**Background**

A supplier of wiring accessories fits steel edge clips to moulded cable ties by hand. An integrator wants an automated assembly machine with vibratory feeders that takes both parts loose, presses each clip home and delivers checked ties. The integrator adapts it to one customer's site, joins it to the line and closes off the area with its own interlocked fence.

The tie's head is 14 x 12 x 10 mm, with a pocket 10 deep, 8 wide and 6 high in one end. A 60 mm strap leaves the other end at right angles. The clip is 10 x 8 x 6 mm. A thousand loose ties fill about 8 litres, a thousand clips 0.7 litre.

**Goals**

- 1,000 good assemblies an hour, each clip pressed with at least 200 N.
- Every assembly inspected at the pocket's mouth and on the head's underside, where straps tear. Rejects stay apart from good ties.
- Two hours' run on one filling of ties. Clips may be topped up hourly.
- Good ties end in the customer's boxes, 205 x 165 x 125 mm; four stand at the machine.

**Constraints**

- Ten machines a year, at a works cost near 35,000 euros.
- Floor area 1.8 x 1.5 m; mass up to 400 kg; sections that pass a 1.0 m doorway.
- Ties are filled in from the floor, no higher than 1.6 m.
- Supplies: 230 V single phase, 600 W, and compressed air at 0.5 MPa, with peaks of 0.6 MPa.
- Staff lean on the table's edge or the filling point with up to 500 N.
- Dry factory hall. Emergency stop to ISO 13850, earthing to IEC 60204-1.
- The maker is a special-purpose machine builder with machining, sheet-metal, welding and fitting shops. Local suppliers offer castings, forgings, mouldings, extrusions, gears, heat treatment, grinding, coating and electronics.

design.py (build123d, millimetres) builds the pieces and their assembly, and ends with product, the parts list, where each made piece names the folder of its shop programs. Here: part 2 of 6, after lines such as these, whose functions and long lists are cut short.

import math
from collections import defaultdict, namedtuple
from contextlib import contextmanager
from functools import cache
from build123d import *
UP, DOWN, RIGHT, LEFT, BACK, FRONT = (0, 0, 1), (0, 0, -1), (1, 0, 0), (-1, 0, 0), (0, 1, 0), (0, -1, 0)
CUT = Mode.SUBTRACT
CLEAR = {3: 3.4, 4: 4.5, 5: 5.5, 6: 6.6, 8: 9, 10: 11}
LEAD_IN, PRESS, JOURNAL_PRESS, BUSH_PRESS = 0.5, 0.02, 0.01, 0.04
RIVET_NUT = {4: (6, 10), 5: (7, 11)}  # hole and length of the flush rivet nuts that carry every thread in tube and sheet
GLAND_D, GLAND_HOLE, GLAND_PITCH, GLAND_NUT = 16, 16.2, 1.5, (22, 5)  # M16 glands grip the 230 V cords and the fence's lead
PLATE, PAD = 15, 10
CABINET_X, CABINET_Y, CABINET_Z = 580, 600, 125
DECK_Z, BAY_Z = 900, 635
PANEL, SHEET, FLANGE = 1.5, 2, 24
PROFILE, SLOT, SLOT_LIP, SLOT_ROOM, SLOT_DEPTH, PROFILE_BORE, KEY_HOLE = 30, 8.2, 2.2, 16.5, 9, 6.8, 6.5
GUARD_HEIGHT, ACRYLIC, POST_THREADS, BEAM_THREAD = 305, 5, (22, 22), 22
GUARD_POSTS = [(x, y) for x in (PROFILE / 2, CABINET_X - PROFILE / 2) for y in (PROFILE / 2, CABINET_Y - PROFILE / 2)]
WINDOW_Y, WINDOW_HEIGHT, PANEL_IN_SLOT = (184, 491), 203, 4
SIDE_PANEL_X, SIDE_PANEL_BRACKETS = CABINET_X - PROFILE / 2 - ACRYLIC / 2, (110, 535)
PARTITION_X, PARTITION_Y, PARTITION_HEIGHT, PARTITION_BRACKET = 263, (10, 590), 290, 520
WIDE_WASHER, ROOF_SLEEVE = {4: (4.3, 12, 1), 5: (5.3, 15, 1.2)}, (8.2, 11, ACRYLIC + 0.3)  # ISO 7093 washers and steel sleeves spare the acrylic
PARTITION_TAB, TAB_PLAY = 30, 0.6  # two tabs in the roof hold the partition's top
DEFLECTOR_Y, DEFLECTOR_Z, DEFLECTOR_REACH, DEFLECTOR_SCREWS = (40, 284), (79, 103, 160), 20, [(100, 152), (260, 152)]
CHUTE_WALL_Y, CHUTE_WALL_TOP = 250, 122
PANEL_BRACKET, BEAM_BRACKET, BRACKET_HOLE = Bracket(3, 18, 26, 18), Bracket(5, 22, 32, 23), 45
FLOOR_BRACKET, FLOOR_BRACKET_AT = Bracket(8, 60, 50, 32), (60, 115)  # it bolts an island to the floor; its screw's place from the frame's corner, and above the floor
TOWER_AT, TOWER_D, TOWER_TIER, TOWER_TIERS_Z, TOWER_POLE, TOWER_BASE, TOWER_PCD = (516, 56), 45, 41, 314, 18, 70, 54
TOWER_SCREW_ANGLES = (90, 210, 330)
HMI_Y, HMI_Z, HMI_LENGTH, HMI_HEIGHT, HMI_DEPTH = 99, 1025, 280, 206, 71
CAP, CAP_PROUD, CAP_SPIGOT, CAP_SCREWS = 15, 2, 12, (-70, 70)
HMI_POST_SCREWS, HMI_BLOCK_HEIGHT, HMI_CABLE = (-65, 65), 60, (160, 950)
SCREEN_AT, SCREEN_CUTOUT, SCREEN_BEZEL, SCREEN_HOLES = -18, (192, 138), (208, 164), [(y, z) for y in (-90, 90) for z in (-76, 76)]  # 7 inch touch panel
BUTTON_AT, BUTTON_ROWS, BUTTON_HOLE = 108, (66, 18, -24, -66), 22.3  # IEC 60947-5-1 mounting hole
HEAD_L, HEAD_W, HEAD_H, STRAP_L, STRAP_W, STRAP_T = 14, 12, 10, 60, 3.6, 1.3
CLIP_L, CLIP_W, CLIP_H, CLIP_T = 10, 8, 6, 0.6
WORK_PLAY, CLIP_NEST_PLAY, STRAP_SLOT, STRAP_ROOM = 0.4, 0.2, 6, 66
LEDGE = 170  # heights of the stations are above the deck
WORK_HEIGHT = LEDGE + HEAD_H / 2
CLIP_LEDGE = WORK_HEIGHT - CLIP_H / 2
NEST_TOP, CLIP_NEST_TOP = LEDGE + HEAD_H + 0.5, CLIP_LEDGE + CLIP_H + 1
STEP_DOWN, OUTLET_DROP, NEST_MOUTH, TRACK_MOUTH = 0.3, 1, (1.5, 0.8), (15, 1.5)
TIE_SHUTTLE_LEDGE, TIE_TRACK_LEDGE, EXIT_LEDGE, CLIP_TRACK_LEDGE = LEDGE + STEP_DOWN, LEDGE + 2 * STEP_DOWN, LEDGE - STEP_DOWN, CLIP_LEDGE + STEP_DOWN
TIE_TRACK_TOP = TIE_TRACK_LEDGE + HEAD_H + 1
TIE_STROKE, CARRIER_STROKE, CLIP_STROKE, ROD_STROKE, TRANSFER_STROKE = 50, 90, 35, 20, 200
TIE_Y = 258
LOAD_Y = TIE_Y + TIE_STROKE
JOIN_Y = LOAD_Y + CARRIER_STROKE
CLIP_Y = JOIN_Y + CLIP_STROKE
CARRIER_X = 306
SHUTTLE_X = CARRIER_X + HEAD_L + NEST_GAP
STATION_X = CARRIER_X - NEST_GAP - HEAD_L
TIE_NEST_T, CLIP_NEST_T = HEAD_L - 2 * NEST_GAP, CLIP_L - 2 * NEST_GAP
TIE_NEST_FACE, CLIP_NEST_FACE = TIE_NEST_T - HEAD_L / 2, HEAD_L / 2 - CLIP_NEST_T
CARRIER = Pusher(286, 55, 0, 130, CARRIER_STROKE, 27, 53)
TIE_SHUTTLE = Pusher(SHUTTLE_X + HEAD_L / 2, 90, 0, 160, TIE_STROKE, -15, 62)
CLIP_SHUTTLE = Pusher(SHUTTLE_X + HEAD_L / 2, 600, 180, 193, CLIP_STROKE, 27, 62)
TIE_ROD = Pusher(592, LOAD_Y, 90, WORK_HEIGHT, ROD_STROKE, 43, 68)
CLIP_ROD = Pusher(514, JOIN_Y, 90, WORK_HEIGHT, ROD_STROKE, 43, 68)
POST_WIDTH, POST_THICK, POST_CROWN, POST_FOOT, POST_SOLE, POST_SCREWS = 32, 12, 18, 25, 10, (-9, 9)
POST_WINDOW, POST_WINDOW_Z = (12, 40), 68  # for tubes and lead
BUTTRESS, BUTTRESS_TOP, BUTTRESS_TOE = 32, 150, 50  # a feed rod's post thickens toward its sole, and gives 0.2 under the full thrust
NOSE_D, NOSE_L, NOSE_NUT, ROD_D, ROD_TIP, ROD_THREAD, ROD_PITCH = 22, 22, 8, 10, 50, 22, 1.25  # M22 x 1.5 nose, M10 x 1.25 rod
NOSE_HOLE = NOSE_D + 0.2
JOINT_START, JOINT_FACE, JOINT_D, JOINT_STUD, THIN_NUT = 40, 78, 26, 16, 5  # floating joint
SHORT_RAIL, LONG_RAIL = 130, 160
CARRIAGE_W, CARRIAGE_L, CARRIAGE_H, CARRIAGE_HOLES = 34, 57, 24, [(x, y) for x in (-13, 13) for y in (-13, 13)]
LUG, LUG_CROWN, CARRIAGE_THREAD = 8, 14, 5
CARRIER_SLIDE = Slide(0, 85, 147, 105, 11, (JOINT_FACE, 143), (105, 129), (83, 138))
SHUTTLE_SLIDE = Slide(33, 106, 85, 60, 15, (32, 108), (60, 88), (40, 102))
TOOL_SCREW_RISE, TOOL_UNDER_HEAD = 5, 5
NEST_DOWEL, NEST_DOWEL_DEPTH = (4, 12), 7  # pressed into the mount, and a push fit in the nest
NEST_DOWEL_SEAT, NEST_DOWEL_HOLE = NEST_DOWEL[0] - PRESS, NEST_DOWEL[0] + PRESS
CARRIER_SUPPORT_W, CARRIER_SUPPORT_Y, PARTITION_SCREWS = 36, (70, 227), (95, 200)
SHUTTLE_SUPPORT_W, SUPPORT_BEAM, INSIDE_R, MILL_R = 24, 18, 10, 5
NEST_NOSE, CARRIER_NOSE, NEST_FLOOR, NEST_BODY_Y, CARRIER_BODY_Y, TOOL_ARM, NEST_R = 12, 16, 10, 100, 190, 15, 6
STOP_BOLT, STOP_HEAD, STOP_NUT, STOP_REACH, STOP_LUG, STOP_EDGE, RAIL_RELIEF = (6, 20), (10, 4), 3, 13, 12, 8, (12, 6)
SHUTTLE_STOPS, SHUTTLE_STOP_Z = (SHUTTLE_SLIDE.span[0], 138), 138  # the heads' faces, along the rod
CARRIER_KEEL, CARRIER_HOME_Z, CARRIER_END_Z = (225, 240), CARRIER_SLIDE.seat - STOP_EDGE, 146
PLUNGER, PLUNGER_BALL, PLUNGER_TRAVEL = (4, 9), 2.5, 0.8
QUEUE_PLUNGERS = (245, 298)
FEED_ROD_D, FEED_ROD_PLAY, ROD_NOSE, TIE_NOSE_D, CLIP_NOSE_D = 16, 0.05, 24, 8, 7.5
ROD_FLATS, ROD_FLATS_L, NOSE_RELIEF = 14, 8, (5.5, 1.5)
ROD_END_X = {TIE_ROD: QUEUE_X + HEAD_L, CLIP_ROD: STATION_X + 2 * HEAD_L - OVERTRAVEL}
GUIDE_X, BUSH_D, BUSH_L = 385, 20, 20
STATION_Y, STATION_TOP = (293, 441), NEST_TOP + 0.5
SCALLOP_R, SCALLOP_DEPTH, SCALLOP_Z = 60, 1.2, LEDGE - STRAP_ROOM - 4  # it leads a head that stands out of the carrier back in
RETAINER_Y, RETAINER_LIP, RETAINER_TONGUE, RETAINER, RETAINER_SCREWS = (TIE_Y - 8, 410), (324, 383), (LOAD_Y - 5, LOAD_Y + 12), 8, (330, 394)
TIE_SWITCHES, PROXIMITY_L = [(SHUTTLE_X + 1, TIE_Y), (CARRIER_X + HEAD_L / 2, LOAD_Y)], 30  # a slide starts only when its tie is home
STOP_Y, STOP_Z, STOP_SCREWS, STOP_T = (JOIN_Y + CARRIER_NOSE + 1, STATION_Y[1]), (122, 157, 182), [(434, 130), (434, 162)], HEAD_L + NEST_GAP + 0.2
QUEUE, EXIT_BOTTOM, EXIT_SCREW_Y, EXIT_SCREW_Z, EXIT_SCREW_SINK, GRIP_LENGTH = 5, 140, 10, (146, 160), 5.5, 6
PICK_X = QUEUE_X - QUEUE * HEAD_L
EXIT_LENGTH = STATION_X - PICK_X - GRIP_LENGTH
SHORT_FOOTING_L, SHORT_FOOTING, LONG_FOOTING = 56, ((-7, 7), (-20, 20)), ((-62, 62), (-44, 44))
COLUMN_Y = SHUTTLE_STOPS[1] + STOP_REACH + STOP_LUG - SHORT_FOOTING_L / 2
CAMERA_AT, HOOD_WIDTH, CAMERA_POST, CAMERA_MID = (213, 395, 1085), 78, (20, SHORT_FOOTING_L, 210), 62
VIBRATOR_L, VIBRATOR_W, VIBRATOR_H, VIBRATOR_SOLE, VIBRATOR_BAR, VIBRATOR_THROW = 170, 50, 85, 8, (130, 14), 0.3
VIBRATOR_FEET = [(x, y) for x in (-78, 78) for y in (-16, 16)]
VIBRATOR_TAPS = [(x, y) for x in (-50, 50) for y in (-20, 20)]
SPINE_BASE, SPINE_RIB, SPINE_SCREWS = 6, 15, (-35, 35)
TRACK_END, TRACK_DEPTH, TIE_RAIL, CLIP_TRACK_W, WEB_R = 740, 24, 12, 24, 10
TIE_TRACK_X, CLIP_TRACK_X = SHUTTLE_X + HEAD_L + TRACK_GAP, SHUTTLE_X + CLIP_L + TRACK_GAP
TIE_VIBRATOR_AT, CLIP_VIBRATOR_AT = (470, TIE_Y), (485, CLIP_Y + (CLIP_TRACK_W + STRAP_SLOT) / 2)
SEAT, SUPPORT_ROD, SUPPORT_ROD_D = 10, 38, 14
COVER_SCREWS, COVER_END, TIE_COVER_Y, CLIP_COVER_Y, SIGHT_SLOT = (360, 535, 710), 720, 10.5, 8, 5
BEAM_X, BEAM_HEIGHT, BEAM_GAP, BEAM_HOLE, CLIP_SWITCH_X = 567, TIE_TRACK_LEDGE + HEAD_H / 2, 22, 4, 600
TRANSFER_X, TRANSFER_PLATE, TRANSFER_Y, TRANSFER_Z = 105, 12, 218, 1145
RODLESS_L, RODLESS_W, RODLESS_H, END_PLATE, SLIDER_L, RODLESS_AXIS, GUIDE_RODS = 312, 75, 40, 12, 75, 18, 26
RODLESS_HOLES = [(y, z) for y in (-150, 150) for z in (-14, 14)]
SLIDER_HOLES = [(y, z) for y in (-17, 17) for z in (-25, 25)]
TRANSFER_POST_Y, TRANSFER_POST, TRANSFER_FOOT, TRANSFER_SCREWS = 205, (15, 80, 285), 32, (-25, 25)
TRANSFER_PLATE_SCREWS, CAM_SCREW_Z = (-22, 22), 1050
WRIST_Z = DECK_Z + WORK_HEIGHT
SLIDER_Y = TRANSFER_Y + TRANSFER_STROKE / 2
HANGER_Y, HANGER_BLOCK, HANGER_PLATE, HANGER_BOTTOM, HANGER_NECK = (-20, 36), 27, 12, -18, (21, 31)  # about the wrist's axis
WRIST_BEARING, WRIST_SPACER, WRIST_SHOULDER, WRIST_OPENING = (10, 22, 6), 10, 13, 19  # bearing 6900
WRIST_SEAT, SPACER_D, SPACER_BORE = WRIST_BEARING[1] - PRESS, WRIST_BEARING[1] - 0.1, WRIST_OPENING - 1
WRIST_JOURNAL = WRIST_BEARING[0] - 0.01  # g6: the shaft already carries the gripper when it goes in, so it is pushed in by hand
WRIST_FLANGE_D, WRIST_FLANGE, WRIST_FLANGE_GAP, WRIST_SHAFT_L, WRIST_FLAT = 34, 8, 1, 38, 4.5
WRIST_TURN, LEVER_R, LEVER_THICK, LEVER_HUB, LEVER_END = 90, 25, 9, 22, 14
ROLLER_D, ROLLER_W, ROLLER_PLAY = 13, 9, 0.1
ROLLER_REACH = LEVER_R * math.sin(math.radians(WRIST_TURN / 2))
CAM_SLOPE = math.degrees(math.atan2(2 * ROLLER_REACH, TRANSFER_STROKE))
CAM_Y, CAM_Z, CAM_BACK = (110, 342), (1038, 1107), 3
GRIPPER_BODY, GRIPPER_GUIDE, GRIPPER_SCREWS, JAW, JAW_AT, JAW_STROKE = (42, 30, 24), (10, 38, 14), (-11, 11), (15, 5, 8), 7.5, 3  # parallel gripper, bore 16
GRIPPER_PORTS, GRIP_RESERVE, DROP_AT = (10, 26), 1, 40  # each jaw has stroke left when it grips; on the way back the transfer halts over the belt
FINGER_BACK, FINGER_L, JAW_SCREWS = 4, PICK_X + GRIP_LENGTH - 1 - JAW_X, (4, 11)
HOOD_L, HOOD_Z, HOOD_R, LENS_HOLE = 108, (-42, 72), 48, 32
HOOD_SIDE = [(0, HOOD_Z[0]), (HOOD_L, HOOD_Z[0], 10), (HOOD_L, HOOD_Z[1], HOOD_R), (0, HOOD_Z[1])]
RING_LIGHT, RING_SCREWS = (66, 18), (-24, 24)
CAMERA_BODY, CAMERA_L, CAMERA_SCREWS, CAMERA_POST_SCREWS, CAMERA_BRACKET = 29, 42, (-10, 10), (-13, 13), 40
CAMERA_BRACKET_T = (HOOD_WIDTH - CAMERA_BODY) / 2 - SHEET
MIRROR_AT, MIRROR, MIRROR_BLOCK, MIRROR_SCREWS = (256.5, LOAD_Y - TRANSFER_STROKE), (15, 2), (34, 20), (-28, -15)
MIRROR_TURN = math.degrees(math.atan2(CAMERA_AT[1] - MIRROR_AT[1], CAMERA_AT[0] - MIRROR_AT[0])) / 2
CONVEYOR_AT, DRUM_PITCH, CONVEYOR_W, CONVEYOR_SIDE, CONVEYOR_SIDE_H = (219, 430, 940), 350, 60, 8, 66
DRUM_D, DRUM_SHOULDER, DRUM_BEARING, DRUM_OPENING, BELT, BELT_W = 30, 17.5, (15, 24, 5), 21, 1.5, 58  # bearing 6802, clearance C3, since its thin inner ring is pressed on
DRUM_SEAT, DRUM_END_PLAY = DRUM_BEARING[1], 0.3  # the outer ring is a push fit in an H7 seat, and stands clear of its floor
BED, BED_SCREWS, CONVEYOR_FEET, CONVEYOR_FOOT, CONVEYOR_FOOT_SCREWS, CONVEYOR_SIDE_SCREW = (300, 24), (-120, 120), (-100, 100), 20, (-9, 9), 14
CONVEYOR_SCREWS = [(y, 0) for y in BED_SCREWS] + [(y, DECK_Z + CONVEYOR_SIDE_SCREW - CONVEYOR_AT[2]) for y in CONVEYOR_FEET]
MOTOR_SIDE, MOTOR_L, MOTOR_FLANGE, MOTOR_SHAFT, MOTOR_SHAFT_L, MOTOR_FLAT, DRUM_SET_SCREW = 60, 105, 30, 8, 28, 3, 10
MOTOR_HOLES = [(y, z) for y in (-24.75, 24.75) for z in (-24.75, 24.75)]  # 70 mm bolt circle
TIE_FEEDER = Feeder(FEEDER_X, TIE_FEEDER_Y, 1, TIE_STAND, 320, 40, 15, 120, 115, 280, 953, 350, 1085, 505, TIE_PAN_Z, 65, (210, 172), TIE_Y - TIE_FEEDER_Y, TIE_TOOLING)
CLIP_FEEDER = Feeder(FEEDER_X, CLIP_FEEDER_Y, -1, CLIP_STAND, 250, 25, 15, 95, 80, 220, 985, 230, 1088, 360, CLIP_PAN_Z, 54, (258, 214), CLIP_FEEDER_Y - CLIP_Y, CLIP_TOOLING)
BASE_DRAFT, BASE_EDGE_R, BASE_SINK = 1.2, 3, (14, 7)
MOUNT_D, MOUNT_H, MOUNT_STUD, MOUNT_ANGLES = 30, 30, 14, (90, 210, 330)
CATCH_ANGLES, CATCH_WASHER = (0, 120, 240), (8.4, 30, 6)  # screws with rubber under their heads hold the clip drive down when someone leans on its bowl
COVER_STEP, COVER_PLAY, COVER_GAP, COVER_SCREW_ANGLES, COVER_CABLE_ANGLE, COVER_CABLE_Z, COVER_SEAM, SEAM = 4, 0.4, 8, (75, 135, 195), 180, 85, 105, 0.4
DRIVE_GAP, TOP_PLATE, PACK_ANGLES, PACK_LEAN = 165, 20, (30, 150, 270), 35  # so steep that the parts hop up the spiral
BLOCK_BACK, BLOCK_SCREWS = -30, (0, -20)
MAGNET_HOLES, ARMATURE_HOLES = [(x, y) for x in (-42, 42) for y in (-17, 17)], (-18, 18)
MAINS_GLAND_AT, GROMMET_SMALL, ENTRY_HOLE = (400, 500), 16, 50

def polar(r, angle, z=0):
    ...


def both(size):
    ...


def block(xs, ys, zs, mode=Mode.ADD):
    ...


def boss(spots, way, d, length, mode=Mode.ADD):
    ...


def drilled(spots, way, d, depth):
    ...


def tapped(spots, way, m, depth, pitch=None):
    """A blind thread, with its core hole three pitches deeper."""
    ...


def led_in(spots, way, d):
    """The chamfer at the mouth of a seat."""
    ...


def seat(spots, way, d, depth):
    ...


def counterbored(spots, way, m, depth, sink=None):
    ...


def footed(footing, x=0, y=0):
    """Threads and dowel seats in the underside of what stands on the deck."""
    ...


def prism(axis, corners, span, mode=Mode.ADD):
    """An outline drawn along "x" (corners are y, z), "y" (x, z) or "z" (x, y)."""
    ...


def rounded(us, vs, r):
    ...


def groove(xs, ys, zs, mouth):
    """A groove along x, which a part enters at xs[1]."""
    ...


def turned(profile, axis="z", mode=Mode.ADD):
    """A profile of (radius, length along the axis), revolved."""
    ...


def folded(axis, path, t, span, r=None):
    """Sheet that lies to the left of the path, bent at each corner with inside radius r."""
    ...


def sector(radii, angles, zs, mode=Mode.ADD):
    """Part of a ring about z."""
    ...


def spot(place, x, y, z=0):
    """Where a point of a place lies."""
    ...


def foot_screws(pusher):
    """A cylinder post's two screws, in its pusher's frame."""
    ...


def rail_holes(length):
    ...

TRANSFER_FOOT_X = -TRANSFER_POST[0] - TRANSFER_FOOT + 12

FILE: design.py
# ---------------------------------------------------------------- guard and operator box


def profile_section():
    """Corners of the 3030 profile's outline."""
    h, lip, floor = PROFILE / 2, PROFILE / 2 - SLOT_LIP, PROFILE / 2 - SLOT_DEPTH
    half = [(h - 1, h), (SLOT / 2, h), (SLOT / 2, lip), (SLOT_ROOM / 2, lip), (SLOT_ROOM / 2, lip - 2), (SLOT / 2 - 0.6, floor)]
    side = half + [(-u, v) for u, v in half[::-1]]
    return [(u * c - v * s, u * s + v * c) for c, s in ((1, 0), (0, 1), (-1, 0), (0, -1)) for u, v in side]


def guard_profile(length, threads):
    prism("z", profile_section(), (0, length))
    drilled([(0, 0, 0)], UP, PROFILE_BORE, length)
    drilled([(0, 0, 0)], UP, 8, threads[0])
    drilled([(0, 0, length)], DOWN, 8, threads[1])


def key_hole(way):
    """The key reaches a beam's screw through the post here."""
    return (-way[0] * PROFILE / 2, -way[1] * PROFILE / 2, GUARD_HEIGHT - PROFILE / 2), way


@cache
def make_guard_post():
    with BuildPart() as p:
        guard_profile(GUARD_HEIGHT, POST_THREADS)
        for mouth, way in map(key_hole, (RIGHT, BACK)):
            drilled([mouth], way, KEY_HOLE, PROFILE)
    return p.part


def guard_beam(span):
    with BuildPart() as p:
        guard_profile(span - 2 * PROFILE, (BEAM_THREAD, BEAM_THREAD))
    return p.part


@cache
def make_guard_front_beam():
    return guard_beam(CABINET_X)


@cache
def make_guard_side_beam():
    return guard_beam(CABINET_Y)


def partition_tabs():
    first, last = PROFILE + 1, CABINET_Y - PROFILE - 1
    return [(first, first + PARTITION_TAB), (last - PARTITION_TAB, last)]


@cache
def make_roof():
    with BuildPart() as p:
        block((0, CABINET_X), (0, CABINET_Y), (0, ACRYLIC))
        drilled([(x, y, 0) for x, y in GUARD_POSTS], UP, ROOF_SLEEVE[1] + TAB_PLAY, ACRYLIC)
        drilled([spot(Pos(*TOWER_AT), *polar(TOWER_PCD / 2, a)) for a in TOWER_SCREW_ANGLES], UP, CLEAR[4], ACRYLIC)
        drilled([(*TOWER_AT, 0)], UP, 14, ACRYLIC)
        for y0, y1 in partition_tabs():
            prism("z", rounded([PARTITION_X + ACRYLIC / 2 + x for x in both(ACRYLIC + TAB_PLAY)], (y0 - 2, y1 + 2), 1), (0, ACRYLIC), CUT)
    return p.part


@cache
def make_guard_side_panel():
    y0, y1, top = PROFILE - PANEL_IN_SLOT, CABINET_Y - PROFILE + PANEL_IN_SLOT, GUARD_HEIGHT - PROFILE + PANEL_IN_SLOT
    with BuildPart() as p:
        window = [(WINDOW_Y[0], 0), (WINDOW_Y[0], WINDOW_HEIGHT, 3), (WINDOW_Y[1], WINDOW_HEIGHT, 3), (WINDOW_Y[1], 0)]
        prism("x", [(y0, 0), *window, (y1, 0), (y1, top), (y0, top)], (0, ACRYLIC))
        drilled([(0, y, BRACKET_HOLE) for y in SIDE_PANEL_BRACKETS], RIGHT, CLEAR[5], ACRYLIC)
    return p.part


def mirror_screws():
    return [(MIRROR_AT[1] + y, WORK_HEIGHT) for y in MIRROR_SCREWS]


@cache
def make_partition():
    (y0, y1), low, top, ((a, b), (c, d)) = PARTITION_Y, GUARD_HEIGHT - PROFILE - 1, GUARD_HEIGHT + ACRYLIC, partition_tabs()
    with BuildPart() as p:
        crown = [(d, low, 3), (d, top), (c, top), (c, PARTITION_HEIGHT, 3), (b, PARTITION_HEIGHT, 3), (b, top), (a, top), (a, low, 3)]
        prism("x", [(y0, 0), (y1, 0), (y1, low), *crown, (y0, low)], (0, ACRYLIC))
        prism("x", rounded((LOAD_Y - 20, LOAD_Y + 20), (LEDGE - STRAP_ROOM - 4, STATION_TOP + RETAINER + 4), 4), (0, ACRYLIC), CUT)
        drilled([(0, y, BRACKET_HOLE) for y in (PARTITION_BRACKET, *(CARRIER.y + s for s in PARTITION_SCREWS))], RIGHT, CLEAR[5], ACRYLIC)
        drilled([(0, y, z) for y, z in (*DEFLECTOR_SCREWS, *mirror_screws())], RIGHT, CLEAR[4], ACRYLIC)
    return p.part


@cache
def make_drop_deflector():
    """It lies on the partition at x = 0, and turns a falling tie toward the middle of the belt or the bin"""
    lip, knee, top = DEFLECTOR_Z
    with BuildPart() as p:
        folded("y", [(-DEFLECTOR_REACH, lip), (0, knee), (0, top)], PANEL, DEFLECTOR_Y)
        drilled([(0, y, z) for y, z in DEFLECTOR_SCREWS], LEFT, CLEAR[4], PANEL)
    return p.part


@cache
def make_chute_wall():
    """It stands across the belt's front end, so that a tie which topples backward stays on the belt; x = 0 is the partition"""
    (lip, knee, _), (middle, _, z) = DEFLECTOR_Z, CONVEYOR_AT
    left, bottom, lean = middle - BELT_W / 2 - PARTITION_X, z - DECK_Z + DRUM_D / 2 + BELT + 1, math.atan2(DEFLECTOR_REACH, knee - lip)
    tip = (-DEFLECTOR_REACH - PANEL * math.cos(lean), lip + PANEL * math.sin(lean))
    with BuildPart() as p:
        prism("y", [(left, bottom), (tip[0], bottom), tip, (-PANEL, knee + PANEL * math.tan(lean / 2), PANEL), (-PANEL, CHUTE_WALL_TOP), (left, CHUTE_WALL_TOP, 8)], (-PANEL, 0))
    return p.part


def angle_bracket(bracket, height, hole, foot_hole=CLEAR[5]):
    """The leg's outer face is x = 0; it has a hole at that height."""
    with BuildPart() as p:
        folded("y", [(0, height + 10), (0, 0), (bracket.foot, 0)], bracket.t, both(bracket.width))
        drilled([(bracket.screw, 0, 0)], UP, foot_hole, bracket.t)
        drilled([(0, 0, height)], RIGHT, hole, bracket.t)
    return p.part


@cache
def make_panel_bracket():
    return angle_bracket(PANEL_BRACKET, BRACKET_HOLE, RIVET_NUT[5][0])


@cache
def make_beam_sensor_bracket():
    return angle_bracket(BEAM_BRACKET, BEAM_HEIGHT, 6)


@cache
def make_floor_bracket():
    return angle_bracket(FLOOR_BRACKET, FLOOR_BRACKET_AT[1], CLEAR[6], CLEAR[10])


@cache
def make_operator_box_block():
    """It stands behind the buttons, and takes a blow on the emergency stop"""
    with BuildPart() as p:
        block(both(PROFILE), both(PROFILE), (0, HMI_BLOCK_HEIGHT))
        tapped([(0, 0, 0)], UP, 8, POST_THREADS[0])
        tapped([(-PROFILE / 2, 0, BRACKET_HOLE)], RIGHT, 6, 12)
    return p.part


@cache
def make_operator_box_shell():
    """Its back is x = 0."""
    half, depth = HMI_HEIGHT / 2, HMI_DEPTH - PANEL
    with BuildPart() as p:
        folded("y", [(-depth, -half), (0, -half), (0, half), (-depth, half)], PANEL, both(HMI_LENGTH))
        drilled([(0, PROFILE / 2 - HMI_Y, z) for z in HMI_POST_SCREWS], LEFT, CLEAR[6], PANEL)
        drilled([(0, BUTTON_AT, DECK_Z + BRACKET_HOLE - HMI_Z)], LEFT, CLEAR[6], PANEL)
        drilled([(0, HMI_CABLE[0] - HMI_Y, HMI_CABLE[1] - HMI_Z)], LEFT, GROMMET_SMALL, PANEL)
        drilled([(0, y, z) for y in both(HMI_LENGTH - CAP_SPIGOT) for z in CAP_SCREWS], LEFT, CLEAR[4], PANEL)
    return p.part


@cache
def make_operator_box_face():
    with BuildPart() as p:
        block((0, PANEL), both(HMI_LENGTH), both(HMI_HEIGHT))
        prism("x", rounded([SCREEN_AT + y for y in both(SCREEN_CUTOUT[0])], both(SCREEN_CUTOUT[1]), 1), (0, PANEL), CUT)
        drilled([(0, SCREEN_AT + y, z) for y, z in SCREEN_HOLES], RIGHT, CLEAR[4], PANEL)
        drilled([(0, BUTTON_AT, z) for z in BUTTON_ROWS], RIGHT, BUTTON_HOLE, PANEL)
        drilled([(0, y, z) for y in both(HMI_LENGTH - CAP_SPIGOT) for z in CAP_SCREWS], RIGHT, CLEAR[4], PANEL)
    return p.part


@cache
def make_operator_box_cap():
    """The spigot points to +y from y = 0."""
    inner = HMI_DEPTH - 2 * PANEL
    with BuildPart() as p:
        prism("y", rounded(both(HMI_DEPTH + 2 * CAP_PROUD), both(HMI_HEIGHT + 2 * CAP_PROUD), 3), (-CAP, 0))
        prism("y", rounded(both(inner), both(HMI_HEIGHT - 2 * PANEL - 0.6), 3), (0, CAP_SPIGOT))
        for s in (-1, 1):
            tapped([(s * inner / 2, CAP_SPIGOT / 2, z) for z in CAP_SCREWS], (-s, 0, 0), 4, 10)
    return p.part


# ---------------------------------------------------------------- pushers and nests


def cylinder_post(pusher):
    with BuildPart() as p:
        block(both(POST_WIDTH), (0, POST_THICK), (0, pusher.height + POST_CROWN))
        block(both(POST_WIDTH), (POST_THICK, POST_THICK + POST_FOOT) if pusher.foot > 0 else (-POST_FOOT, 0), (0, POST_SOLE))
        seat([(0, 0, pusher.height)], BACK, NOSE_HOLE, POST_THICK)
        prism("y", rounded(both(POST_WINDOW[0]), [POST_WINDOW_Z + z for z in both(POST_WINDOW[1])], 5), (0, POST_THICK), CUT)
        drilled([(x, y, 0) for x, y in foot_screws(pusher)], UP, CLEAR[6], POST_SOLE)
    return p.part


@cache
def make_carrier_post():
    return cylinder_post(CARRIER)


@cache
def make_tie_shuttle_post():
    return cylinder_post(TIE_SHUTTLE)


@cache
def make_clip_shuttle_post():
    return cylinder_post(CLIP_SHUTTLE)


@cache
def make_feed_rod_post():
    top = WORK_HEIGHT + POST_CROWN
    with BuildPart() as p:
        side = [(0, 0), (BUTTRESS_TOE, 0), (BUTTRESS_TOE, POST_SOLE), (BUTTRESS, POST_SOLE, MILL_R), (POST_THICK, BUTTRESS_TOP, INSIDE_R), (POST_THICK, top), (0, top)]
        prism("x", side, both(POST_WIDTH))
        seat([(0, 0, z) for z in (WORK_HEIGHT, POST_WINDOW_Z)], BACK, NOSE_HOLE, BUTTRESS)
        drilled([(x, y, 0) for x, y in foot_screws(CLIP_ROD)], UP, CLEAR[6], POST_SOLE)
    return p.part


def carrier_home_stop():
    """The face of the bolt that the carrier's keel comes home to, in the carrier's frame."""
    return (CARRIER_X + HEAD_L / 2 - CARRIER.x, CARRIER_KEEL[0], CARRIER_HOME_Z)


@cache
def make_carrier_support():
    s, (x, y, z) = CARRIER_SLIDE, carrier_home_stop()
    with BuildPart() as p:
        block(both(CARRIER_SUPPORT_W), CARRIER_SUPPORT_Y, (0, s.seat))
        block((0, x + HEAD_L / 2), (y - STOP_REACH - STOP_LUG, y - STOP_REACH), (z - 3 * STOP_EDGE, s.seat))
        drilled([(x, y - STOP_REACH, z)], FRONT, STOP_BOLT[0], STOP_LUG)
        tapped([(0, s.rail_y + y, s.seat) for y in rail_holes(LONG_RAIL)], DOWN, 4, 11)
        tapped([(-CARRIER_SUPPORT_W / 2, y, BRACKET_HOLE) for y in PARTITION_SCREWS], RIGHT, 5, 10)
        footed(LONG_FOOTING, y=s.rail_y)
    return p.part


@cache
def make_shuttle_support():
    """A column, a beam for the rail, and at each end of that a lug for a stop bolt."""
    s, (rear, front) = SHUTTLE_SLIDE, (SHUTTLE_STOPS[0] - STOP_REACH, SHUTTLE_STOPS[1] + STOP_REACH)
    (y0, y1), under, top, relief = [COLUMN_Y + y for y in both(SHORT_FOOTING_L)], s.seat - SUPPORT_BEAM, SHUTTLE_STOP_Z + STOP_EDGE, s.seat - RAIL_RELIEF[1]
    lug = lambda y, way: [(y + way * STOP_LUG, top), (y, top), (y, relief, MILL_R), (y - way * RAIL_RELIEF[0], relief, MILL_R), (y - way * RAIL_RELIEF[0], s.seat)]
    with BuildPart() as p:
        prism("x", [(y0, 0), (y1, 0), *lug(front, 1), *lug(rear, -1)[::-1], (rear - STOP_LUG, under), (y0, under, INSIDE_R)], both(SHUTTLE_SUPPORT_W))
        drilled([(0, rear - STOP_LUG, SHUTTLE_STOP_Z), (0, front, SHUTTLE_STOP_Z)], BACK, STOP_BOLT[0], STOP_LUG)
        tapped([(0, s.rail_y + y, s.seat) for y in rail_holes(SHORT_RAIL)], DOWN, 4, 11)
        footed(SHORT_FOOTING, y=COLUMN_Y)
    return p.part


def carriage_mount(pusher, slide, side, tool_x):
    """A base on the carriage, which lies to that side of the rod, and a lug for the floating joint; the tool is dowelled and screwed to the face at tool_x."""
    z0, rail_x = slide.seat + CARRIAGE_H, side * slide.offset
    far = rail_x + side * CARRIAGE_W / 2
    with BuildPart() as p:
        block((tool_x, far), slide.span, (z0, z0 + slide.base))
        if slide is SHUTTLE_SLIDE:  # a step meets the front stop bolt, and the rest passes its lug
            x, y, beyond = rail_x - side * CARRIAGE_W / 2, SHUTTLE_STOPS[1] - pusher.stroke, slide.span[1] + INSIDE_R
            prism("z", [(x, y, INSIDE_R), (far, y), (far, beyond), (x, beyond)], (z0, z0 + slide.base), CUT)
        block((-side * JOINT_D / 2 if slide.offset else tool_x, far), (JOINT_FACE, JOINT_FACE + LUG), (z0 + slide.base, pusher.height + LUG_CROWN))
        drilled([(0, JOINT_FACE, pusher.height)], BACK, CLEAR[10], LUG)
        drilled([(rail_x + x, slide.carriage_y + y, z0) for x, y in CARRIAGE_HOLES], UP, CLEAR[4], slide.base)
        tapped([(tool_x, y, z0 + TOOL_SCREW_RISE) for y in slide.tool_screws], (side, 0, 0), 4, 10)
        seat([(tool_x, y, z0 + TOOL_SCREW_RISE) for y in slide.tool_dowels], (side, 0, 0), NEST_DOWEL_SEAT, NEST_DOWEL_DEPTH)
    return p.part


@cache
def make_carrier_mount():
    return carriage_mount(CARRIER, CARRIER_SLIDE, -1, CARRIER_X - CARRIER.x)


@cache
def make_tie_shuttle_mount():
    return carriage_mount(TIE_SHUTTLE, SHUTTLE_SLIDE, 1, TIE_NEST_FACE)


@cache
def make_clip_shuttle_mount():
    return carriage_mount(CLIP_SHUTTLE, SHUTTLE_SLIDE, -1, CLIP_NEST_FACE)


def strap_slot(y, ledge, thick):
    end = LEDGE - STRAP_ROOM + STRAP_SLOT / 2
    block((0, thick), [y + v for v in both(STRAP_SLOT)], (end, ledge), CUT)
    drilled([(0, y, end)], RIGHT, STRAP_SLOT, thick)


def tool_plate(slide, body_y, end, top, thick, under=None):
    """A nest's plate from x = 0, with a dowelled arm back to its mount and a keel through those corners; gives the places of its screws."""
    z, tail = slide.seat + CARRIAGE_H + TOOL_SCREW_RISE, slide.tool_dowels[0] - 7
    low, high = z - TOOL_ARM / 2, z + TOOL_ARM / 2
    keel = [(under[0][0], low, NEST_R), *under, (end, under[-1][1])] if under else [(end, low)]
    prism("x", [(tail, low), *keel, (end, top), (body_y, top), (body_y, high, NEST_R), (tail, high)], (0, thick))
    drilled([(0, y, z) for y in slide.tool_dowels], RIGHT, NEST_DOWEL_HOLE, thick)
    return [(y, z) for y in slide.tool_screws]


KEEL_Z = LEDGE - STRAP_ROOM - NEST_FLOOR


@cache
def make_carrier():
    nest, heel = LOAD_Y - CARRIER.y, CARRIER_HOME_Z - STOP_EDGE
    nose, (length, flare) = nest + CARRIER_NOSE, NEST_MOUTH
    with BuildPart() as p:
        screws = tool_plate(CARRIER_SLIDE, CARRIER_BODY_Y, nose, NEST_TOP, HEAD_L, [*[(y, heel) for y in CARRIER_KEEL], (CARRIER_KEEL[1], KEEL_Z, NEST_R)])
        groove((0, HEAD_L), (nest - HEAD_W / 2, nest + HEAD_W / 2 + WORK_PLAY), (LEDGE, NEST_TOP), NEST_MOUTH)
        strap_slot(nest, LEDGE, HEAD_L)
        prism("z", [(HEAD_L, nose - length), (HEAD_L, nose), (HEAD_L - flare, nose)], (LEDGE, NEST_TOP), CUT)  # the clip slides on to this face
        drilled([(HEAD_L / 2, nose, WORK_HEIGHT)], FRONT, PLUNGER[0], CARRIER_NOSE)
        counterbored([(HEAD_L, y, z) for y, z in screws], LEFT, 4, HEAD_L, HEAD_L - TOOL_UNDER_HEAD)
    return p.part


@cache
def make_tie_shuttle():
    nest = TIE_Y - TIE_SHUTTLE.y
    with BuildPart() as p:
        screws = tool_plate(SHUTTLE_SLIDE, NEST_BODY_Y, nest + NEST_NOSE, NEST_TOP, TIE_NEST_T, [(nest - 2 * NEST_NOSE, KEEL_Z)])
        groove((0, TIE_NEST_T), [nest + v for v in both(HEAD_W + WORK_PLAY)], (TIE_SHUTTLE_LEDGE, NEST_TOP), NEST_MOUTH)
        strap_slot(nest, TIE_SHUTTLE_LEDGE, TIE_NEST_T)
        counterbored([(0, y, z) for y, z in screws], RIGHT, 4, TIE_NEST_T, TIE_NEST_T - TOOL_UNDER_HEAD)
    return p.part

@cache
def make_clip_shuttle():
    nest = CLIP_SHUTTLE.y - CLIP_Y
    with BuildPart() as p:
        screws = tool_plate(SHUTTLE_SLIDE, NEST_BODY_Y, nest + NEST_NOSE, CLIP_NEST_TOP, CLIP_NEST_T)
        groove((CLIP_NEST_T, 0), [nest + v for v in both(CLIP_W + CLIP_NEST_PLAY)], (CLIP_LEDGE, CLIP_NEST_TOP), NEST_MOUTH)
        block((0, CLIP_NEST_T), [nest + v for v in both(NOSE_RELIEF[0])], (CLIP_LEDGE - NOSE_RELIEF[1], CLIP_LEDGE), CUT)  # for the rod, which bears on both legs of the clip
        counterbored([(CLIP_NEST_T, y, z) for y, z in screws], LEFT, 4, CLIP_NEST_T, CLIP_NEST_T - TOOL_UNDER_HEAD)
    return p.part


@cache
def make_rod_guide():
    with BuildPart() as p:
        block(both(POST_WIDTH), both(SHORT_FOOTING_L), (0, WORK_HEIGHT + POST_CROWN))
        seat([(0, -SHORT_FOOTING_L / 2, WORK_HEIGHT)], BACK, BUSH_D, SHORT_FOOTING_L)
        led_in([(0, SHORT_FOOTING_L / 2, WORK_HEIGHT)], FRONT, BUSH_D)
        footed(SHORT_FOOTING)
    return p.part


def feed_rod_profile(pusher, nose_d):
    """Radius and length from the floating joint's face to the tip."""
    r, length, c = (FEED_ROD_D - FEED_ROD_PLAY) / 2, pusher.x - JOINT_FACE - pusher.stroke - ROD_END_X[pusher], LEAD_IN
    return [(r - c, 0), (r, c), (r, length - ROD_NOSE - 1), (r - 1, length - ROD_NOSE), (nose_d / 2, length - ROD_NOSE), (nose_d / 2, length - c), (nose_d / 2 - c, length)]


def feed_rod(pusher, nose_d):
    profile = feed_rod_profile(pusher, nose_d)
    with BuildPart() as p:
        turned([(0, 0), *profile, (0, profile[-1][1])])
        tapped([(0, 0, 0)], UP, ROD_D, JOINT_STUD + 3, ROD_PITCH)
        for s in (-1, 1):
            block(both(FEED_ROD_D), (s * ROD_FLATS / 2, s * FEED_ROD_D), (0, ROD_FLATS_L), CUT)
    return p.part


@cache
def make_tie_pusher():
    return feed_rod(TIE_ROD, TIE_NOSE_D)


@cache
def make_clip_rod():
    return feed_rod(CLIP_ROD, CLIP_NOSE_D)


@cache
def make_station_plate():
    """The anvil behind the tie, and the start of the exit channel; y is the cabinet's."""
    with BuildPart() as p:
        block((0, HEAD_L), STATION_Y, (0, STATION_TOP))
        block((0, HEAD_L), [LOAD_Y + y for y in both(HEAD_W + WORK_PLAY)], (EXIT_LEDGE, STATION_TOP), CUT)
        strap_slot(LOAD_Y, EXIT_LEDGE, HEAD_L)
        drilled([(HEAD_L + SCALLOP_R - SCALLOP_DEPTH, LOAD_Y, SCALLOP_Z)], UP, 2 * SCALLOP_R, STATION_TOP)
        counterbored([(HEAD_L, LOAD_Y + s * EXIT_SCREW_Y, z) for s in (-1, 1) for z in EXIT_SCREW_Z], LEFT, 4, HEAD_L, EXIT_SCREW_SINK)
        drilled([(HEAD_L, y, z) for y, z in STOP_SCREWS], LEFT, 4, HEAD_L)
        drilled([(HEAD_L, CLIP_Y, WORK_HEIGHT)], LEFT, CLEAR[5], HEAD_L)
        tapped([(HEAD_L / 2, y, STATION_TOP) for y in RETAINER_SCREWS], DOWN, 5, 10)
        footed(LONG_FOOTING, HEAD_L / 2, sum(STATION_Y) / 2)
    return p.part


@cache
def make_retainer():
    """It covers both tie nests and the queue, and its lip keeps the head in the carrier on the way."""
    x0, tip, ear, r = SHUTTLE_X - STATION_X, -EXIT_LENGTH, CARRIER_X + HEAD_L / 2 - STATION_X, NEST_R
    (front, back), (y0, y1) = RETAINER_Y, RETAINER_TONGUE
    with BuildPart() as p:
        plan = [(ear, front), (x0 + CLIP_L, front), (x0 + CLIP_L, back), (0, back), (0, y1, r), (tip, y1), (tip, y0), (0, y0, r), (0, STATION_Y[0]), (ear, STATION_Y[0], r)]
        prism("z", plan, (0, RETAINER))
        block((x0, x0 + CLIP_L), RETAINER_LIP, (LEDGE - STATION_TOP, 0))
        drilled([(HEAD_L / 2, y, 0) for y in RETAINER_SCREWS], UP, CLEAR[5], RETAINER)
        drilled([(x - STATION_X, LOAD_Y, 0) for x in QUEUE_PLUNGERS], UP, PLUNGER[0], RETAINER)
        drilled([(x - STATION_X, y, 0) for x, y in TIE_SWITCHES], UP, 5, RETAINER)  # M5 x 0.5
    return p.part


def carrier_end_stop():
    """The face of the bolt that the carrier's nose meets, above the deck."""
    return (CARRIER_X + HEAD_L / 2, JOIN_Y + CARRIER_NOSE, CARRIER_END_Z)


@cache
def make_clip_stop():
    """Its face stands 0.2 proud of the carrier's, so that the clip steps down on to that; its leg is the lug of the carrier's stop bolt."""
    (front, back), (bottom, step, top), (x, y, z) = STOP_Y, STOP_Z, carrier_end_stop()
    leg = y + STOP_REACH
    with BuildPart() as p:
        prism("x", [(leg, bottom), (back, bottom), (back, top), (front, top), (front, step), (leg, step, MILL_R)], (0, STOP_T))
        counterbored([(STOP_T, *hole) for hole in STOP_SCREWS], LEFT, 4, STOP_T, 5)
        drilled([(STOP_T, CLIP_Y, WORK_HEIGHT)], LEFT, 5, STOP_T)  # M5 x 0.5 for the proximity switch
        drilled([(x - STATION_X - HEAD_L, leg, z)], BACK, STOP_BOLT[0], back - leg)
    return p.part


def exit_rail(side):
    """It runs back from x = 0, on that side of the strap."""
    inner = STRAP_SLOT / 2
    block((-EXIT_LENGTH, 0), (side * inner, side * (inner + TIE_RAIL)), (EXIT_BOTTOM, NEST_TOP))
    block((-EXIT_LENGTH, 0), both(HEAD_W + WORK_PLAY), (EXIT_LEDGE, NEST_TOP), CUT)
    tapped([(0, side * EXIT_SCREW_Y, z) for z in EXIT_SCREW_Z], LEFT, 4, 9)


@cache
def make_back_exit_rail():
    with BuildPart() as p:
        exit_rail(1)
        block((PICK_X - STATION_X, -EXIT_LENGTH), (STRAP_SLOT / 2, STRAP_SLOT / 2 + TIE_RAIL), (EXIT_BOTTOM, EXIT_LEDGE))  # carries the first tie under the finger
    return p.part


@cache
def make_front_exit_rail():
    with BuildPart() as p:
        exit_rail(-1)
        block((-EXIT_LENGTH, PICK_X + HEAD_L + 1 - STATION_X), (-HEAD_W / 2, -STRAP_SLOT - TIE_RAIL), (EXIT_BOTTOM, NEST_TOP), CUT)  # the first tie leaves sideways
    return p.part


# ---------------------------------------------------------------- tracks


@cache
def make_track_spine():
    with BuildPart() as p:
        block(both(VIBRATOR_BAR[0]), both(VIBRATOR_W + 4), (0, SPINE_BASE))
        block(both(VIBRATOR_BAR[0]), both(STRAP_SLOT), (SPINE_BASE, SPINE_BASE + SPINE_RIB))
        drilled([(x, -STRAP_SLOT / 2, SPINE_BASE + SPINE_RIB / 2) for x in SPINE_SCREWS], BACK, CLEAR[5], STRAP_SLOT)
        with Locations(*[(x, y, SPINE_BASE) for x, y in VIBRATOR_TAPS]):
            CounterSinkHole(CLEAR[4] / 2, 4.5, counter_sink_angle=90)
    return p.part


def track_bar(start, vibrator_x, foot, top, ys, hole):
    """A track with a web down to its spine; x is the cabinet's."""
    (x0, x1), under = [vibrator_x + x for x in both(VIBRATOR_BAR[0])], top - TRACK_DEPTH
    r = min(WEB_R, under - foot - 2)
    prism("y", [(start, under), (x0, under, r), (x0, foot), (x1, foot), (x1, under, r), (TRACK_END, under), (TRACK_END, top), (start, top)], ys)
    drilled([(vibrator_x + x, min(ys), foot + SPINE_RIB / 2) for x in SPINE_SCREWS], BACK, hole, abs(ys[1] - ys[0]))


def tie_rail(side):
    with BuildPart() as p:
        track_bar(TIE_TRACK_X, TIE_VIBRATOR_AT[0], VIBRATOR_H + SPINE_BASE, TIE_TRACK_TOP, (STRAP_SLOT / 2, STRAP_SLOT / 2 + TIE_RAIL), 5 if side > 0 else CLEAR[5])
        groove((TIE_TRACK_X, TRACK_END), both(HEAD_W + WORK_PLAY), (TIE_TRACK_LEDGE, TIE_TRACK_TOP), TRACK_MOUTH)
        drilled([(BEAM_X, 0, BEAM_HEIGHT)], BACK, BEAM_HOLE, STRAP_SLOT / 2 + TIE_RAIL)
        tapped([(x, TIE_COVER_Y, TIE_TRACK_TOP) for x in COVER_SCREWS], DOWN, 3, 6)
        if side < 0:
            mirror(about=Plane.XZ, mode=Mode.REPLACE)
    return p.part


@cache
def make_back_tie_rail():
    return tie_rail(1)


@cache
def make_front_tie_rail():
    return tie_rail(-1)


@cache
def make_clip_track():
    with BuildPart() as p:
        track_bar(CLIP_TRACK_X, CLIP_VIBRATOR_AT[0], SUPPORT_ROD + SEAT + VIBRATOR_H + SPINE_BASE, CLIP_NEST_TOP, both(CLIP_TRACK_W), 5)
        groove((CLIP_TRACK_X, TRACK_END), both(CLIP_W + WORK_PLAY), (CLIP_TRACK_LEDGE, CLIP_NEST_TOP), TRACK_MOUTH)
        drilled([(CLIP_SWITCH_X, 0, CLIP_TRACK_LEDGE)], DOWN, 5, TRACK_DEPTH)  # M5 x 0.5
        tapped([(x, s * CLIP_COVER_Y, CLIP_NEST_TOP) for x in COVER_SCREWS for s in (-1, 1)], DOWN, 3, 6)
    return p.part


def track_cover(start, width, screws_y, slotted=False):
    """It begins where a part has come down from the bowl; the clips show through a slot."""
    with BuildPart() as p:
        block((start, COVER_END), both(width), (0, SHEET))
        if slotted:
            prism("z", rounded((start + CLIP_L, COVER_END - CLIP_L), both(SIGHT_SLOT), 2), (0, SHEET), CUT)
        drilled([(x, s * screws_y, 0) for x in COVER_SCREWS for s in (-1, 1)], UP, CLEAR[3], SHEET)
    return p.part


@cache
def make_tie_track_cover():
    return track_cover(TIE_TRACK_X, STRAP_SLOT + 2 * TIE_RAIL, TIE_COVER_Y)


@cache
def make_clip_track_cover():
    return track_cover(CLIP_TRACK_X, CLIP_TRACK_W, CLIP_COVER_Y, slotted=True)


@cache
def make_vibrator_seat():
    with BuildPart() as p:
        block(both(VIBRATOR_L + 2), both(VIBRATOR_W), (0, SEAT))
        drilled([(x, y, 0) for x, y in VIBRATOR_FEET], UP, CLEAR[5], SEAT)
    return p.part


def sleeve_profile(d, length):
    return [(d / 2 - LEAD_IN, 0), (d / 2, LEAD_IN), (d / 2, length - LEAD_IN), (d / 2 - LEAD_IN, length)]


def sleeve(d, bore, length):
    turned([(bore / 2, 0), *sleeve_profile(d, length), (bore / 2, length)])


@cache
def make_support_rod():
    with BuildPart() as p:
        sleeve(SUPPORT_ROD_D, CLEAR[5], SUPPORT_ROD)
    return p.part


# ---------------------------------------------------------------- transfer and camera


@cache
def make_transfer_post():
    """The face that carries the plates is x = 0."""
    thick, width, height = TRANSFER_POST
    rows = [TRANSFER_Z + s for s in TRANSFER_PLATE_SCREWS] + [CAM_SCREW_Z]
    with BuildPart() as p:
        block((-thick, 0), both(width), (0, height))
        block((-thick - TRANSFER_FOOT, -thick), both(width), (0, PLATE))
        drilled([(TRANSFER_FOOT_X, y, 0) for y in TRANSFER_SCREWS], UP, CLEAR[6], PLATE)
        drilled([(0, y, z - DECK_Z) for y in TRANSFER_SCREWS for z in rows], LEFT, 6, thick)
    return p.part


@cache
def make_transfer_plate():
    with BuildPart() as p:
        block((0, TRANSFER_PLATE), both(RODLESS_L), both(RODLESS_W))
        counterbored([(TRANSFER_PLATE, TRANSFER_POST_Y - TRANSFER_Y + y, z) for y in TRANSFER_SCREWS for z in TRANSFER_PLATE_SCREWS], LEFT, 6, TRANSFER_PLATE)
        drilled([(0, y, z) for y, z in RODLESS_HOLES], RIGHT, 5, TRANSFER_PLATE)
    return p.part


@cache
def make_cam_plate():
    """y is the cabinet's, and z = 0 the wrist's axis. The slot is closed toward the operator."""
    with BuildPart() as p:
        prism("x", rounded(CAM_Y, [z - WRIST_Z for z in CAM_Z], 4), (0, TRANSFER_PLATE))
        with BuildSketch(Plane.YZ.offset(CAM_BACK)):
            with Locations((LOAD_Y + ROLLER_REACH - TRANSFER_STROKE / 2, 0)):
                SlotCenterToCenter(math.hypot(TRANSFER_STROKE, 2 * ROLLER_REACH) + 2, ROLLER_D + ROLLER_PLAY, rotation=-CAM_SLOPE)
        extrude(amount=TRANSFER_PLATE, mode=CUT)
        counterbored([(TRANSFER_PLATE, TRANSFER_POST_Y + y, CAM_SCREW_Z - WRIST_Z) for y in TRANSFER_SCREWS], LEFT, 6, TRANSFER_PLATE)
    return p.part


@cache
def make_wrist_hanger():
    """The origin is on the wrist's axis, in the slider's face."""
    rise = TRANSFER_Z - WRIST_Z
    with BuildPart() as p:
        block((-HANGER_BLOCK, 0), HANGER_Y, (HANGER_BOTTOM, HANGER_NECK[1]))
        block((0, HANGER_PLATE), HANGER_Y, (HANGER_NECK[0], rise + RODLESS_W / 2))
        seat([(0, 0, 0)], LEFT, WRIST_SEAT, 2 * WRIST_BEARING[2] + WRIST_SPACER)
        drilled([(0, 0, 0)], LEFT, WRIST_OPENING, HANGER_BLOCK)
        counterbored([(HANGER_PLATE, SLIDER_Y - LOAD_Y + y, rise + z) for y, z in SLIDER_HOLES], LEFT, 5, HANGER_PLATE)
    return p.part


@cache
def make_bearing_spacer():
    with BuildPart() as p:
        sleeve(SPACER_D, SPACER_BORE, WRIST_SPACER)
    return p.part


def wrist_shaft_profile():
    """From the lever's end to the flange's face; z = 0 is the shoulder on the bearing."""
    r, face, c = WRIST_JOURNAL / 2, WRIST_FLANGE_GAP + WRIST_FLANGE, LEAD_IN
    return [(r - c, -WRIST_SHAFT_L), (r, c - WRIST_SHAFT_L), (r, 0), (WRIST_SHOULDER / 2, 0), (WRIST_SHOULDER / 2, WRIST_FLANGE_GAP),
            (WRIST_FLANGE_D / 2 - c, WRIST_FLANGE_GAP), (WRIST_FLANGE_D / 2, WRIST_FLANGE_GAP + c), (WRIST_FLANGE_D / 2, face - c), (WRIST_FLANGE_D / 2 - c, face)]


@cache
def make_wrist_shaft():
    profile = wrist_shaft_profile()
    with BuildPart() as p:
        turned([(0, profile[0][1]), *profile, (0, profile[-1][1])])
        block(both(WRIST_SHOULDER), (WRIST_FLAT, WRIST_SHOULDER), (-WRIST_SHAFT_L, LEVER_THICK - WRIST_SHAFT_L), CUT)
        counterbored([(*polar(s, WRIST_TURN / 2)[:2], WRIST_FLANGE_GAP) for s in GRIPPER_SCREWS], UP, 4, WRIST_FLANGE)
    return p.part


@cache
def make_wrist_lever():
    """The arm points to +x and the set screw comes from +y; the boss bears on the bearing's inner ring."""
    boss_top = WRIST_SHAFT_L - 2 * WRIST_BEARING[2] - WRIST_SPACER
    with BuildPart() as p:
        with BuildSketch():
            Circle(LEVER_HUB / 2)
            with Locations((LEVER_R / 2, 0)):
                SlotCenterToCenter(LEVER_R, LEVER_END)
            fillet([v for v in vertices() if 0 < v.X < LEVER_HUB / 2 - 0.1], 6)
        extrude(amount=LEVER_THICK)
        boss([(0, 0, 0)], UP, WRIST_SHOULDER + 0.5, boss_top)
        seat([(0, 0, boss_top)], DOWN, WRIST_BEARING[0], boss_top)
        drilled([(LEVER_R, 0, 0)], UP, 5, LEVER_THICK)
        drilled([(0, LEVER_HUB / 2, LEVER_THICK / 2)], FRONT, 4, LEVER_HUB / 2)
    return p.part


@cache
def make_finger():
    """It lies on the outer face of the jaw at +y; the origin is on the wrist's axis, at the jaw's root."""
    outer = JAW_AT + JAW[1]
    with BuildPart() as p:
        block((0.5, FINGER_L), (outer, outer + FINGER_BACK), both(JAW[2]))
        block((JAW[0] + 0.5, FINGER_L), (HEAD_W / 2 - GRIP_RESERVE, outer), both(JAW[2]))
        drilled([(x, outer, 0) for x in JAW_SCREWS], BACK, CLEAR[3], FINGER_BACK)
    return p.part


@cache
def make_camera_post():
    thick, width, height = CAMERA_POST
    with BuildPart() as p:
        block(both(thick), both(width), (0, height))
        counterbored([(-thick / 2, 0, CAMERA_AT[2] - DECK_Z + z) for z in CAMERA_POST_SCREWS], RIGHT, 5, thick)
        footed(SHORT_FOOTING)
    return p.part


@cache
def make_camera_hood():
    """The origin is on the lens's axis, in the front face."""
    half = HOOD_WIDTH / 2
    with BuildPart() as p:
        folded("z", [(SHEET - half, 0), (half, 0), (half, HOOD_L)], SHEET, HOOD_Z)
        prism("x", HOOD_SIDE, both(HOOD_WIDTH), Mode.INTERSECT)
        drilled([(0, 0, 0)], BACK, LENS_HOLE, SHEET)
        drilled([(0, 0, z) for z in RING_SCREWS], BACK, CLEAR[3], SHEET)
    return p.part


@cache
def make_camera_hood_cheek():
    with BuildPart() as p:
        prism("x", HOOD_SIDE, (0, SHEET))
        drilled([(0, CAMERA_MID, z) for z in CAMERA_POST_SCREWS], RIGHT, CLEAR[5], SHEET)
    return p.part


@cache
def make_camera_bracket():
    """Between the hood's side, at x = 0, and the camera."""
    with BuildPart() as p:
        block((0, CAMERA_BRACKET_T), both(CAMERA_BRACKET), both(CAMERA_BRACKET))
        counterbored([(0, y, 0) for y in CAMERA_SCREWS], RIGHT, 3, CAMERA_BRACKET_T, CAMERA_BRACKET_T - 12)
        tapped([(0, 0, z) for z in CAMERA_POST_SCREWS], RIGHT, 5, 12)
    return p.part


MIRROR_FACE = Rot(0, 0, MIRROR_TURN)  # about the middle of the mirror's face, which looks to +y


@cache
def make_mirror_block():
    """The origin is the middle of the mirror's face; the block's back lies on the partition."""
    (length, height), back = MIRROR_BLOCK, PARTITION_X - MIRROR_AT[0]
    near = spot(MIRROR_FACE, -MIRROR[0] / 2, -MIRROR[1])[:2]
    seat_end = (back - 1, near[1] + (back - 1 - near[0]) * math.tan(math.radians(MIRROR_TURN)))
    with BuildPart() as p:
        prism("z", [(near[0], -length), (back, -length), (back, seat_end[1]), seat_end, near], both(height))
        drilled([(back, y, 0) for y in MIRROR_SCREWS], LEFT, 4, back - near[0])
    return p.part


# ---------------------------------------------------------------- conveyor


@cache
def make_conveyor_side():
    """Its inner face is x = 0, and it stands on the -x side; either end takes the motor."""
    drums = both(DRUM_PITCH)
    with BuildPart() as p:
        prism("x", rounded(both(DRUM_PITCH + CONVEYOR_SIDE_H), both(CONVEYOR_SIDE_H), 8), (-CONVEYOR_SIDE, 0))
        seat([(0, y, 0) for y in drums], LEFT, DRUM_SEAT, DRUM_BEARING[2] + DRUM_END_PLAY)
        drilled([(0, y, 0) for y in drums], LEFT, DRUM_OPENING, CONVEYOR_SIDE)
        drilled([(0, d + y, z) for d in drums for y, z in MOTOR_HOLES], LEFT, 4, CONVEYOR_SIDE)
        drilled([(0, y, z) for y, z in CONVEYOR_SCREWS], LEFT, CLEAR[5], CONVEYOR_SIDE)
    return p.part


def conveyor_spacer(length, zs, screws):
    block(both(CONVEYOR_W), both(length), zs)
    for s in (-1, 1):
        tapped([(s * CONVEYOR_W / 2, y, z) for y, z in screws], (-s, 0, 0), 5, 11)


@cache
def make_conveyor_bed():
    with BuildPart() as p:
        conveyor_spacer(BED[0], (DRUM_D / 2 - BED[1], DRUM_D / 2), [(y, 0) for y in BED_SCREWS])
    return p.part


@cache
def make_conveyor_foot():
    with BuildPart() as p:
        conveyor_spacer(CONVEYOR_FOOT, (0, CONVEYOR_FOOT), [(0, CONVEYOR_SIDE_SCREW)])
        tapped([(x, 0, 0) for x in CONVEYOR_FOOT_SCREWS], UP, 5, 12)
    return p.part


def drum_profile():
    """One half, from the middle to the end of the journal."""
    half, r = CONVEYOR_W / 2, (DRUM_BEARING[0] + JOURNAL_PRESS) / 2
    end = half + DRUM_BEARING[2] + LEAD_IN
    return [(DRUM_D / 2, half - 1.5), (DRUM_D / 2 - 0.5, half - 1), (DRUM_SHOULDER / 2, half - 1), (DRUM_SHOULDER / 2, half), (r, half), (r, end - LEAD_IN), (r - LEAD_IN, end)]


@cache
def make_drum():
    half = drum_profile()
    end = half[-1][1]
    with BuildPart() as p:
        turned([(0, -end), *[(r, -z) for r, z in half[::-1]], *half, (0, end)])
        seat([(0, 0, -end)], UP, MOTOR_SHAFT, MOTOR_SHAFT_L)
        drilled([(0, 0, -end)], UP, MOTOR_SHAFT - 0.2, MOTOR_SHAFT_L + 2)
        drilled([(0, DRUM_D / 2, DRUM_SET_SCREW - CONVEYOR_W / 2)], FRONT, 4, DRUM_D / 2)
    return p.part


# ---------------------------------------------------------------- bowl drives


def base_top(feeder):
    return feeder.stand.top + MOUNT_H + feeder.base + feeder.step


def pack_place(feeder, angle):
    """A spring pack's place on the base: the leaves lean back from the way that the parts go."""
    return Pos(*polar(feeder.packs_r, angle)) * Rot(0, 0, angle + (0 if feeder.hand > 0 else 180))


def block_screws(feeder, side):
    """The blocks' threads in the base (side 1) or the top plate (side -1)."""
    return [spot(pack_place(feeder, a), 0, side * y) for a in PACK_ANGLES for y in BLOCK_SCREWS]


def cover_r(feeder):
    return feeder.base_d / 2 - COVER_STEP


def base_rim(feeder, top):
    """The underside and the drafted rim up to that height, as cast."""
    r, under = feeder.base_d / 2, -feeder.step - feeder.base
    return [(0, under), (r, under, BASE_EDGE_R), (r - (top - under) * math.tan(math.radians(BASE_DRAFT)), top)]


def drive_base(feeder):
    """Its top is z = 0."""
    spigot, under = cover_r(feeder) - PANEL - COVER_PLAY / 2, -feeder.step - feeder.base
    with BuildPart() as p:
        turned([*base_rim(feeder, -feeder.step), (spigot, -feeder.step), (spigot, 0), (0, 0)])
        tapped(block_screws(feeder, 1), DOWN, 8, 18)
        tapped([(x, y, 0) for x, y in MAGNET_HOLES], DOWN, 6, 17)
        tapped([polar(feeder.mounts_r, a, under) for a in MOUNT_ANGLES], UP, 8, MOUNT_STUD + 2)
        if feeder is CLIP_FEEDER:
            tapped([polar(feeder.mounts_r, a, under) for a in CATCH_ANGLES], UP, 8, MOUNT_STUD + 2)
        drilled([polar(feeder.mounts_r, a) for a in MOUNT_ANGLES], DOWN, *BASE_SINK)
        with Locations(*[polar(feeder.mounts_r, a, -BASE_SINK[1]) for a in MOUNT_ANGLES]):
            CounterSinkHole(6.8 / 2, BASE_SINK[0] / 2, counter_sink_angle=118)
        for a in COVER_SCREW_ANGLES:
            tapped([polar(spigot, a, -feeder.step / 2)], polar(-1, a), 5, 11)
    return p.part


@cache
def make_tie_drive_base():
    return drive_base(TIE_FEEDER)


@cache
def make_clip_drive_base():
    return drive_base(CLIP_FEEDER)


def drive_cover(feeder):
    r, height = cover_r(feeder), feeder.floor_z - COVER_GAP - base_top(feeder) + feeder.step
    seam = math.degrees(SEAM / r) / 2
    with BuildPart() as p:
        sector((r - PANEL, r), (COVER_SEAM + seam, COVER_SEAM + 360 - seam), (0, height))
        for a in COVER_SCREW_ANGLES:
            drilled([polar(r + 1, a, feeder.step / 2)], polar(-1, a), CLEAR[5], 2 * PANEL)
        drilled([polar(r + 1, COVER_CABLE_ANGLE, COVER_CABLE_Z)], polar(-1, COVER_CABLE_ANGLE), GLAND_HOLE, 3 * PANEL)
    return p.part


@cache
def make_tie_drive_cover():
    return drive_cover(TIE_FEEDER)


@cache
def make_clip_drive_cover():
    return drive_cover(CLIP_FEEDER)
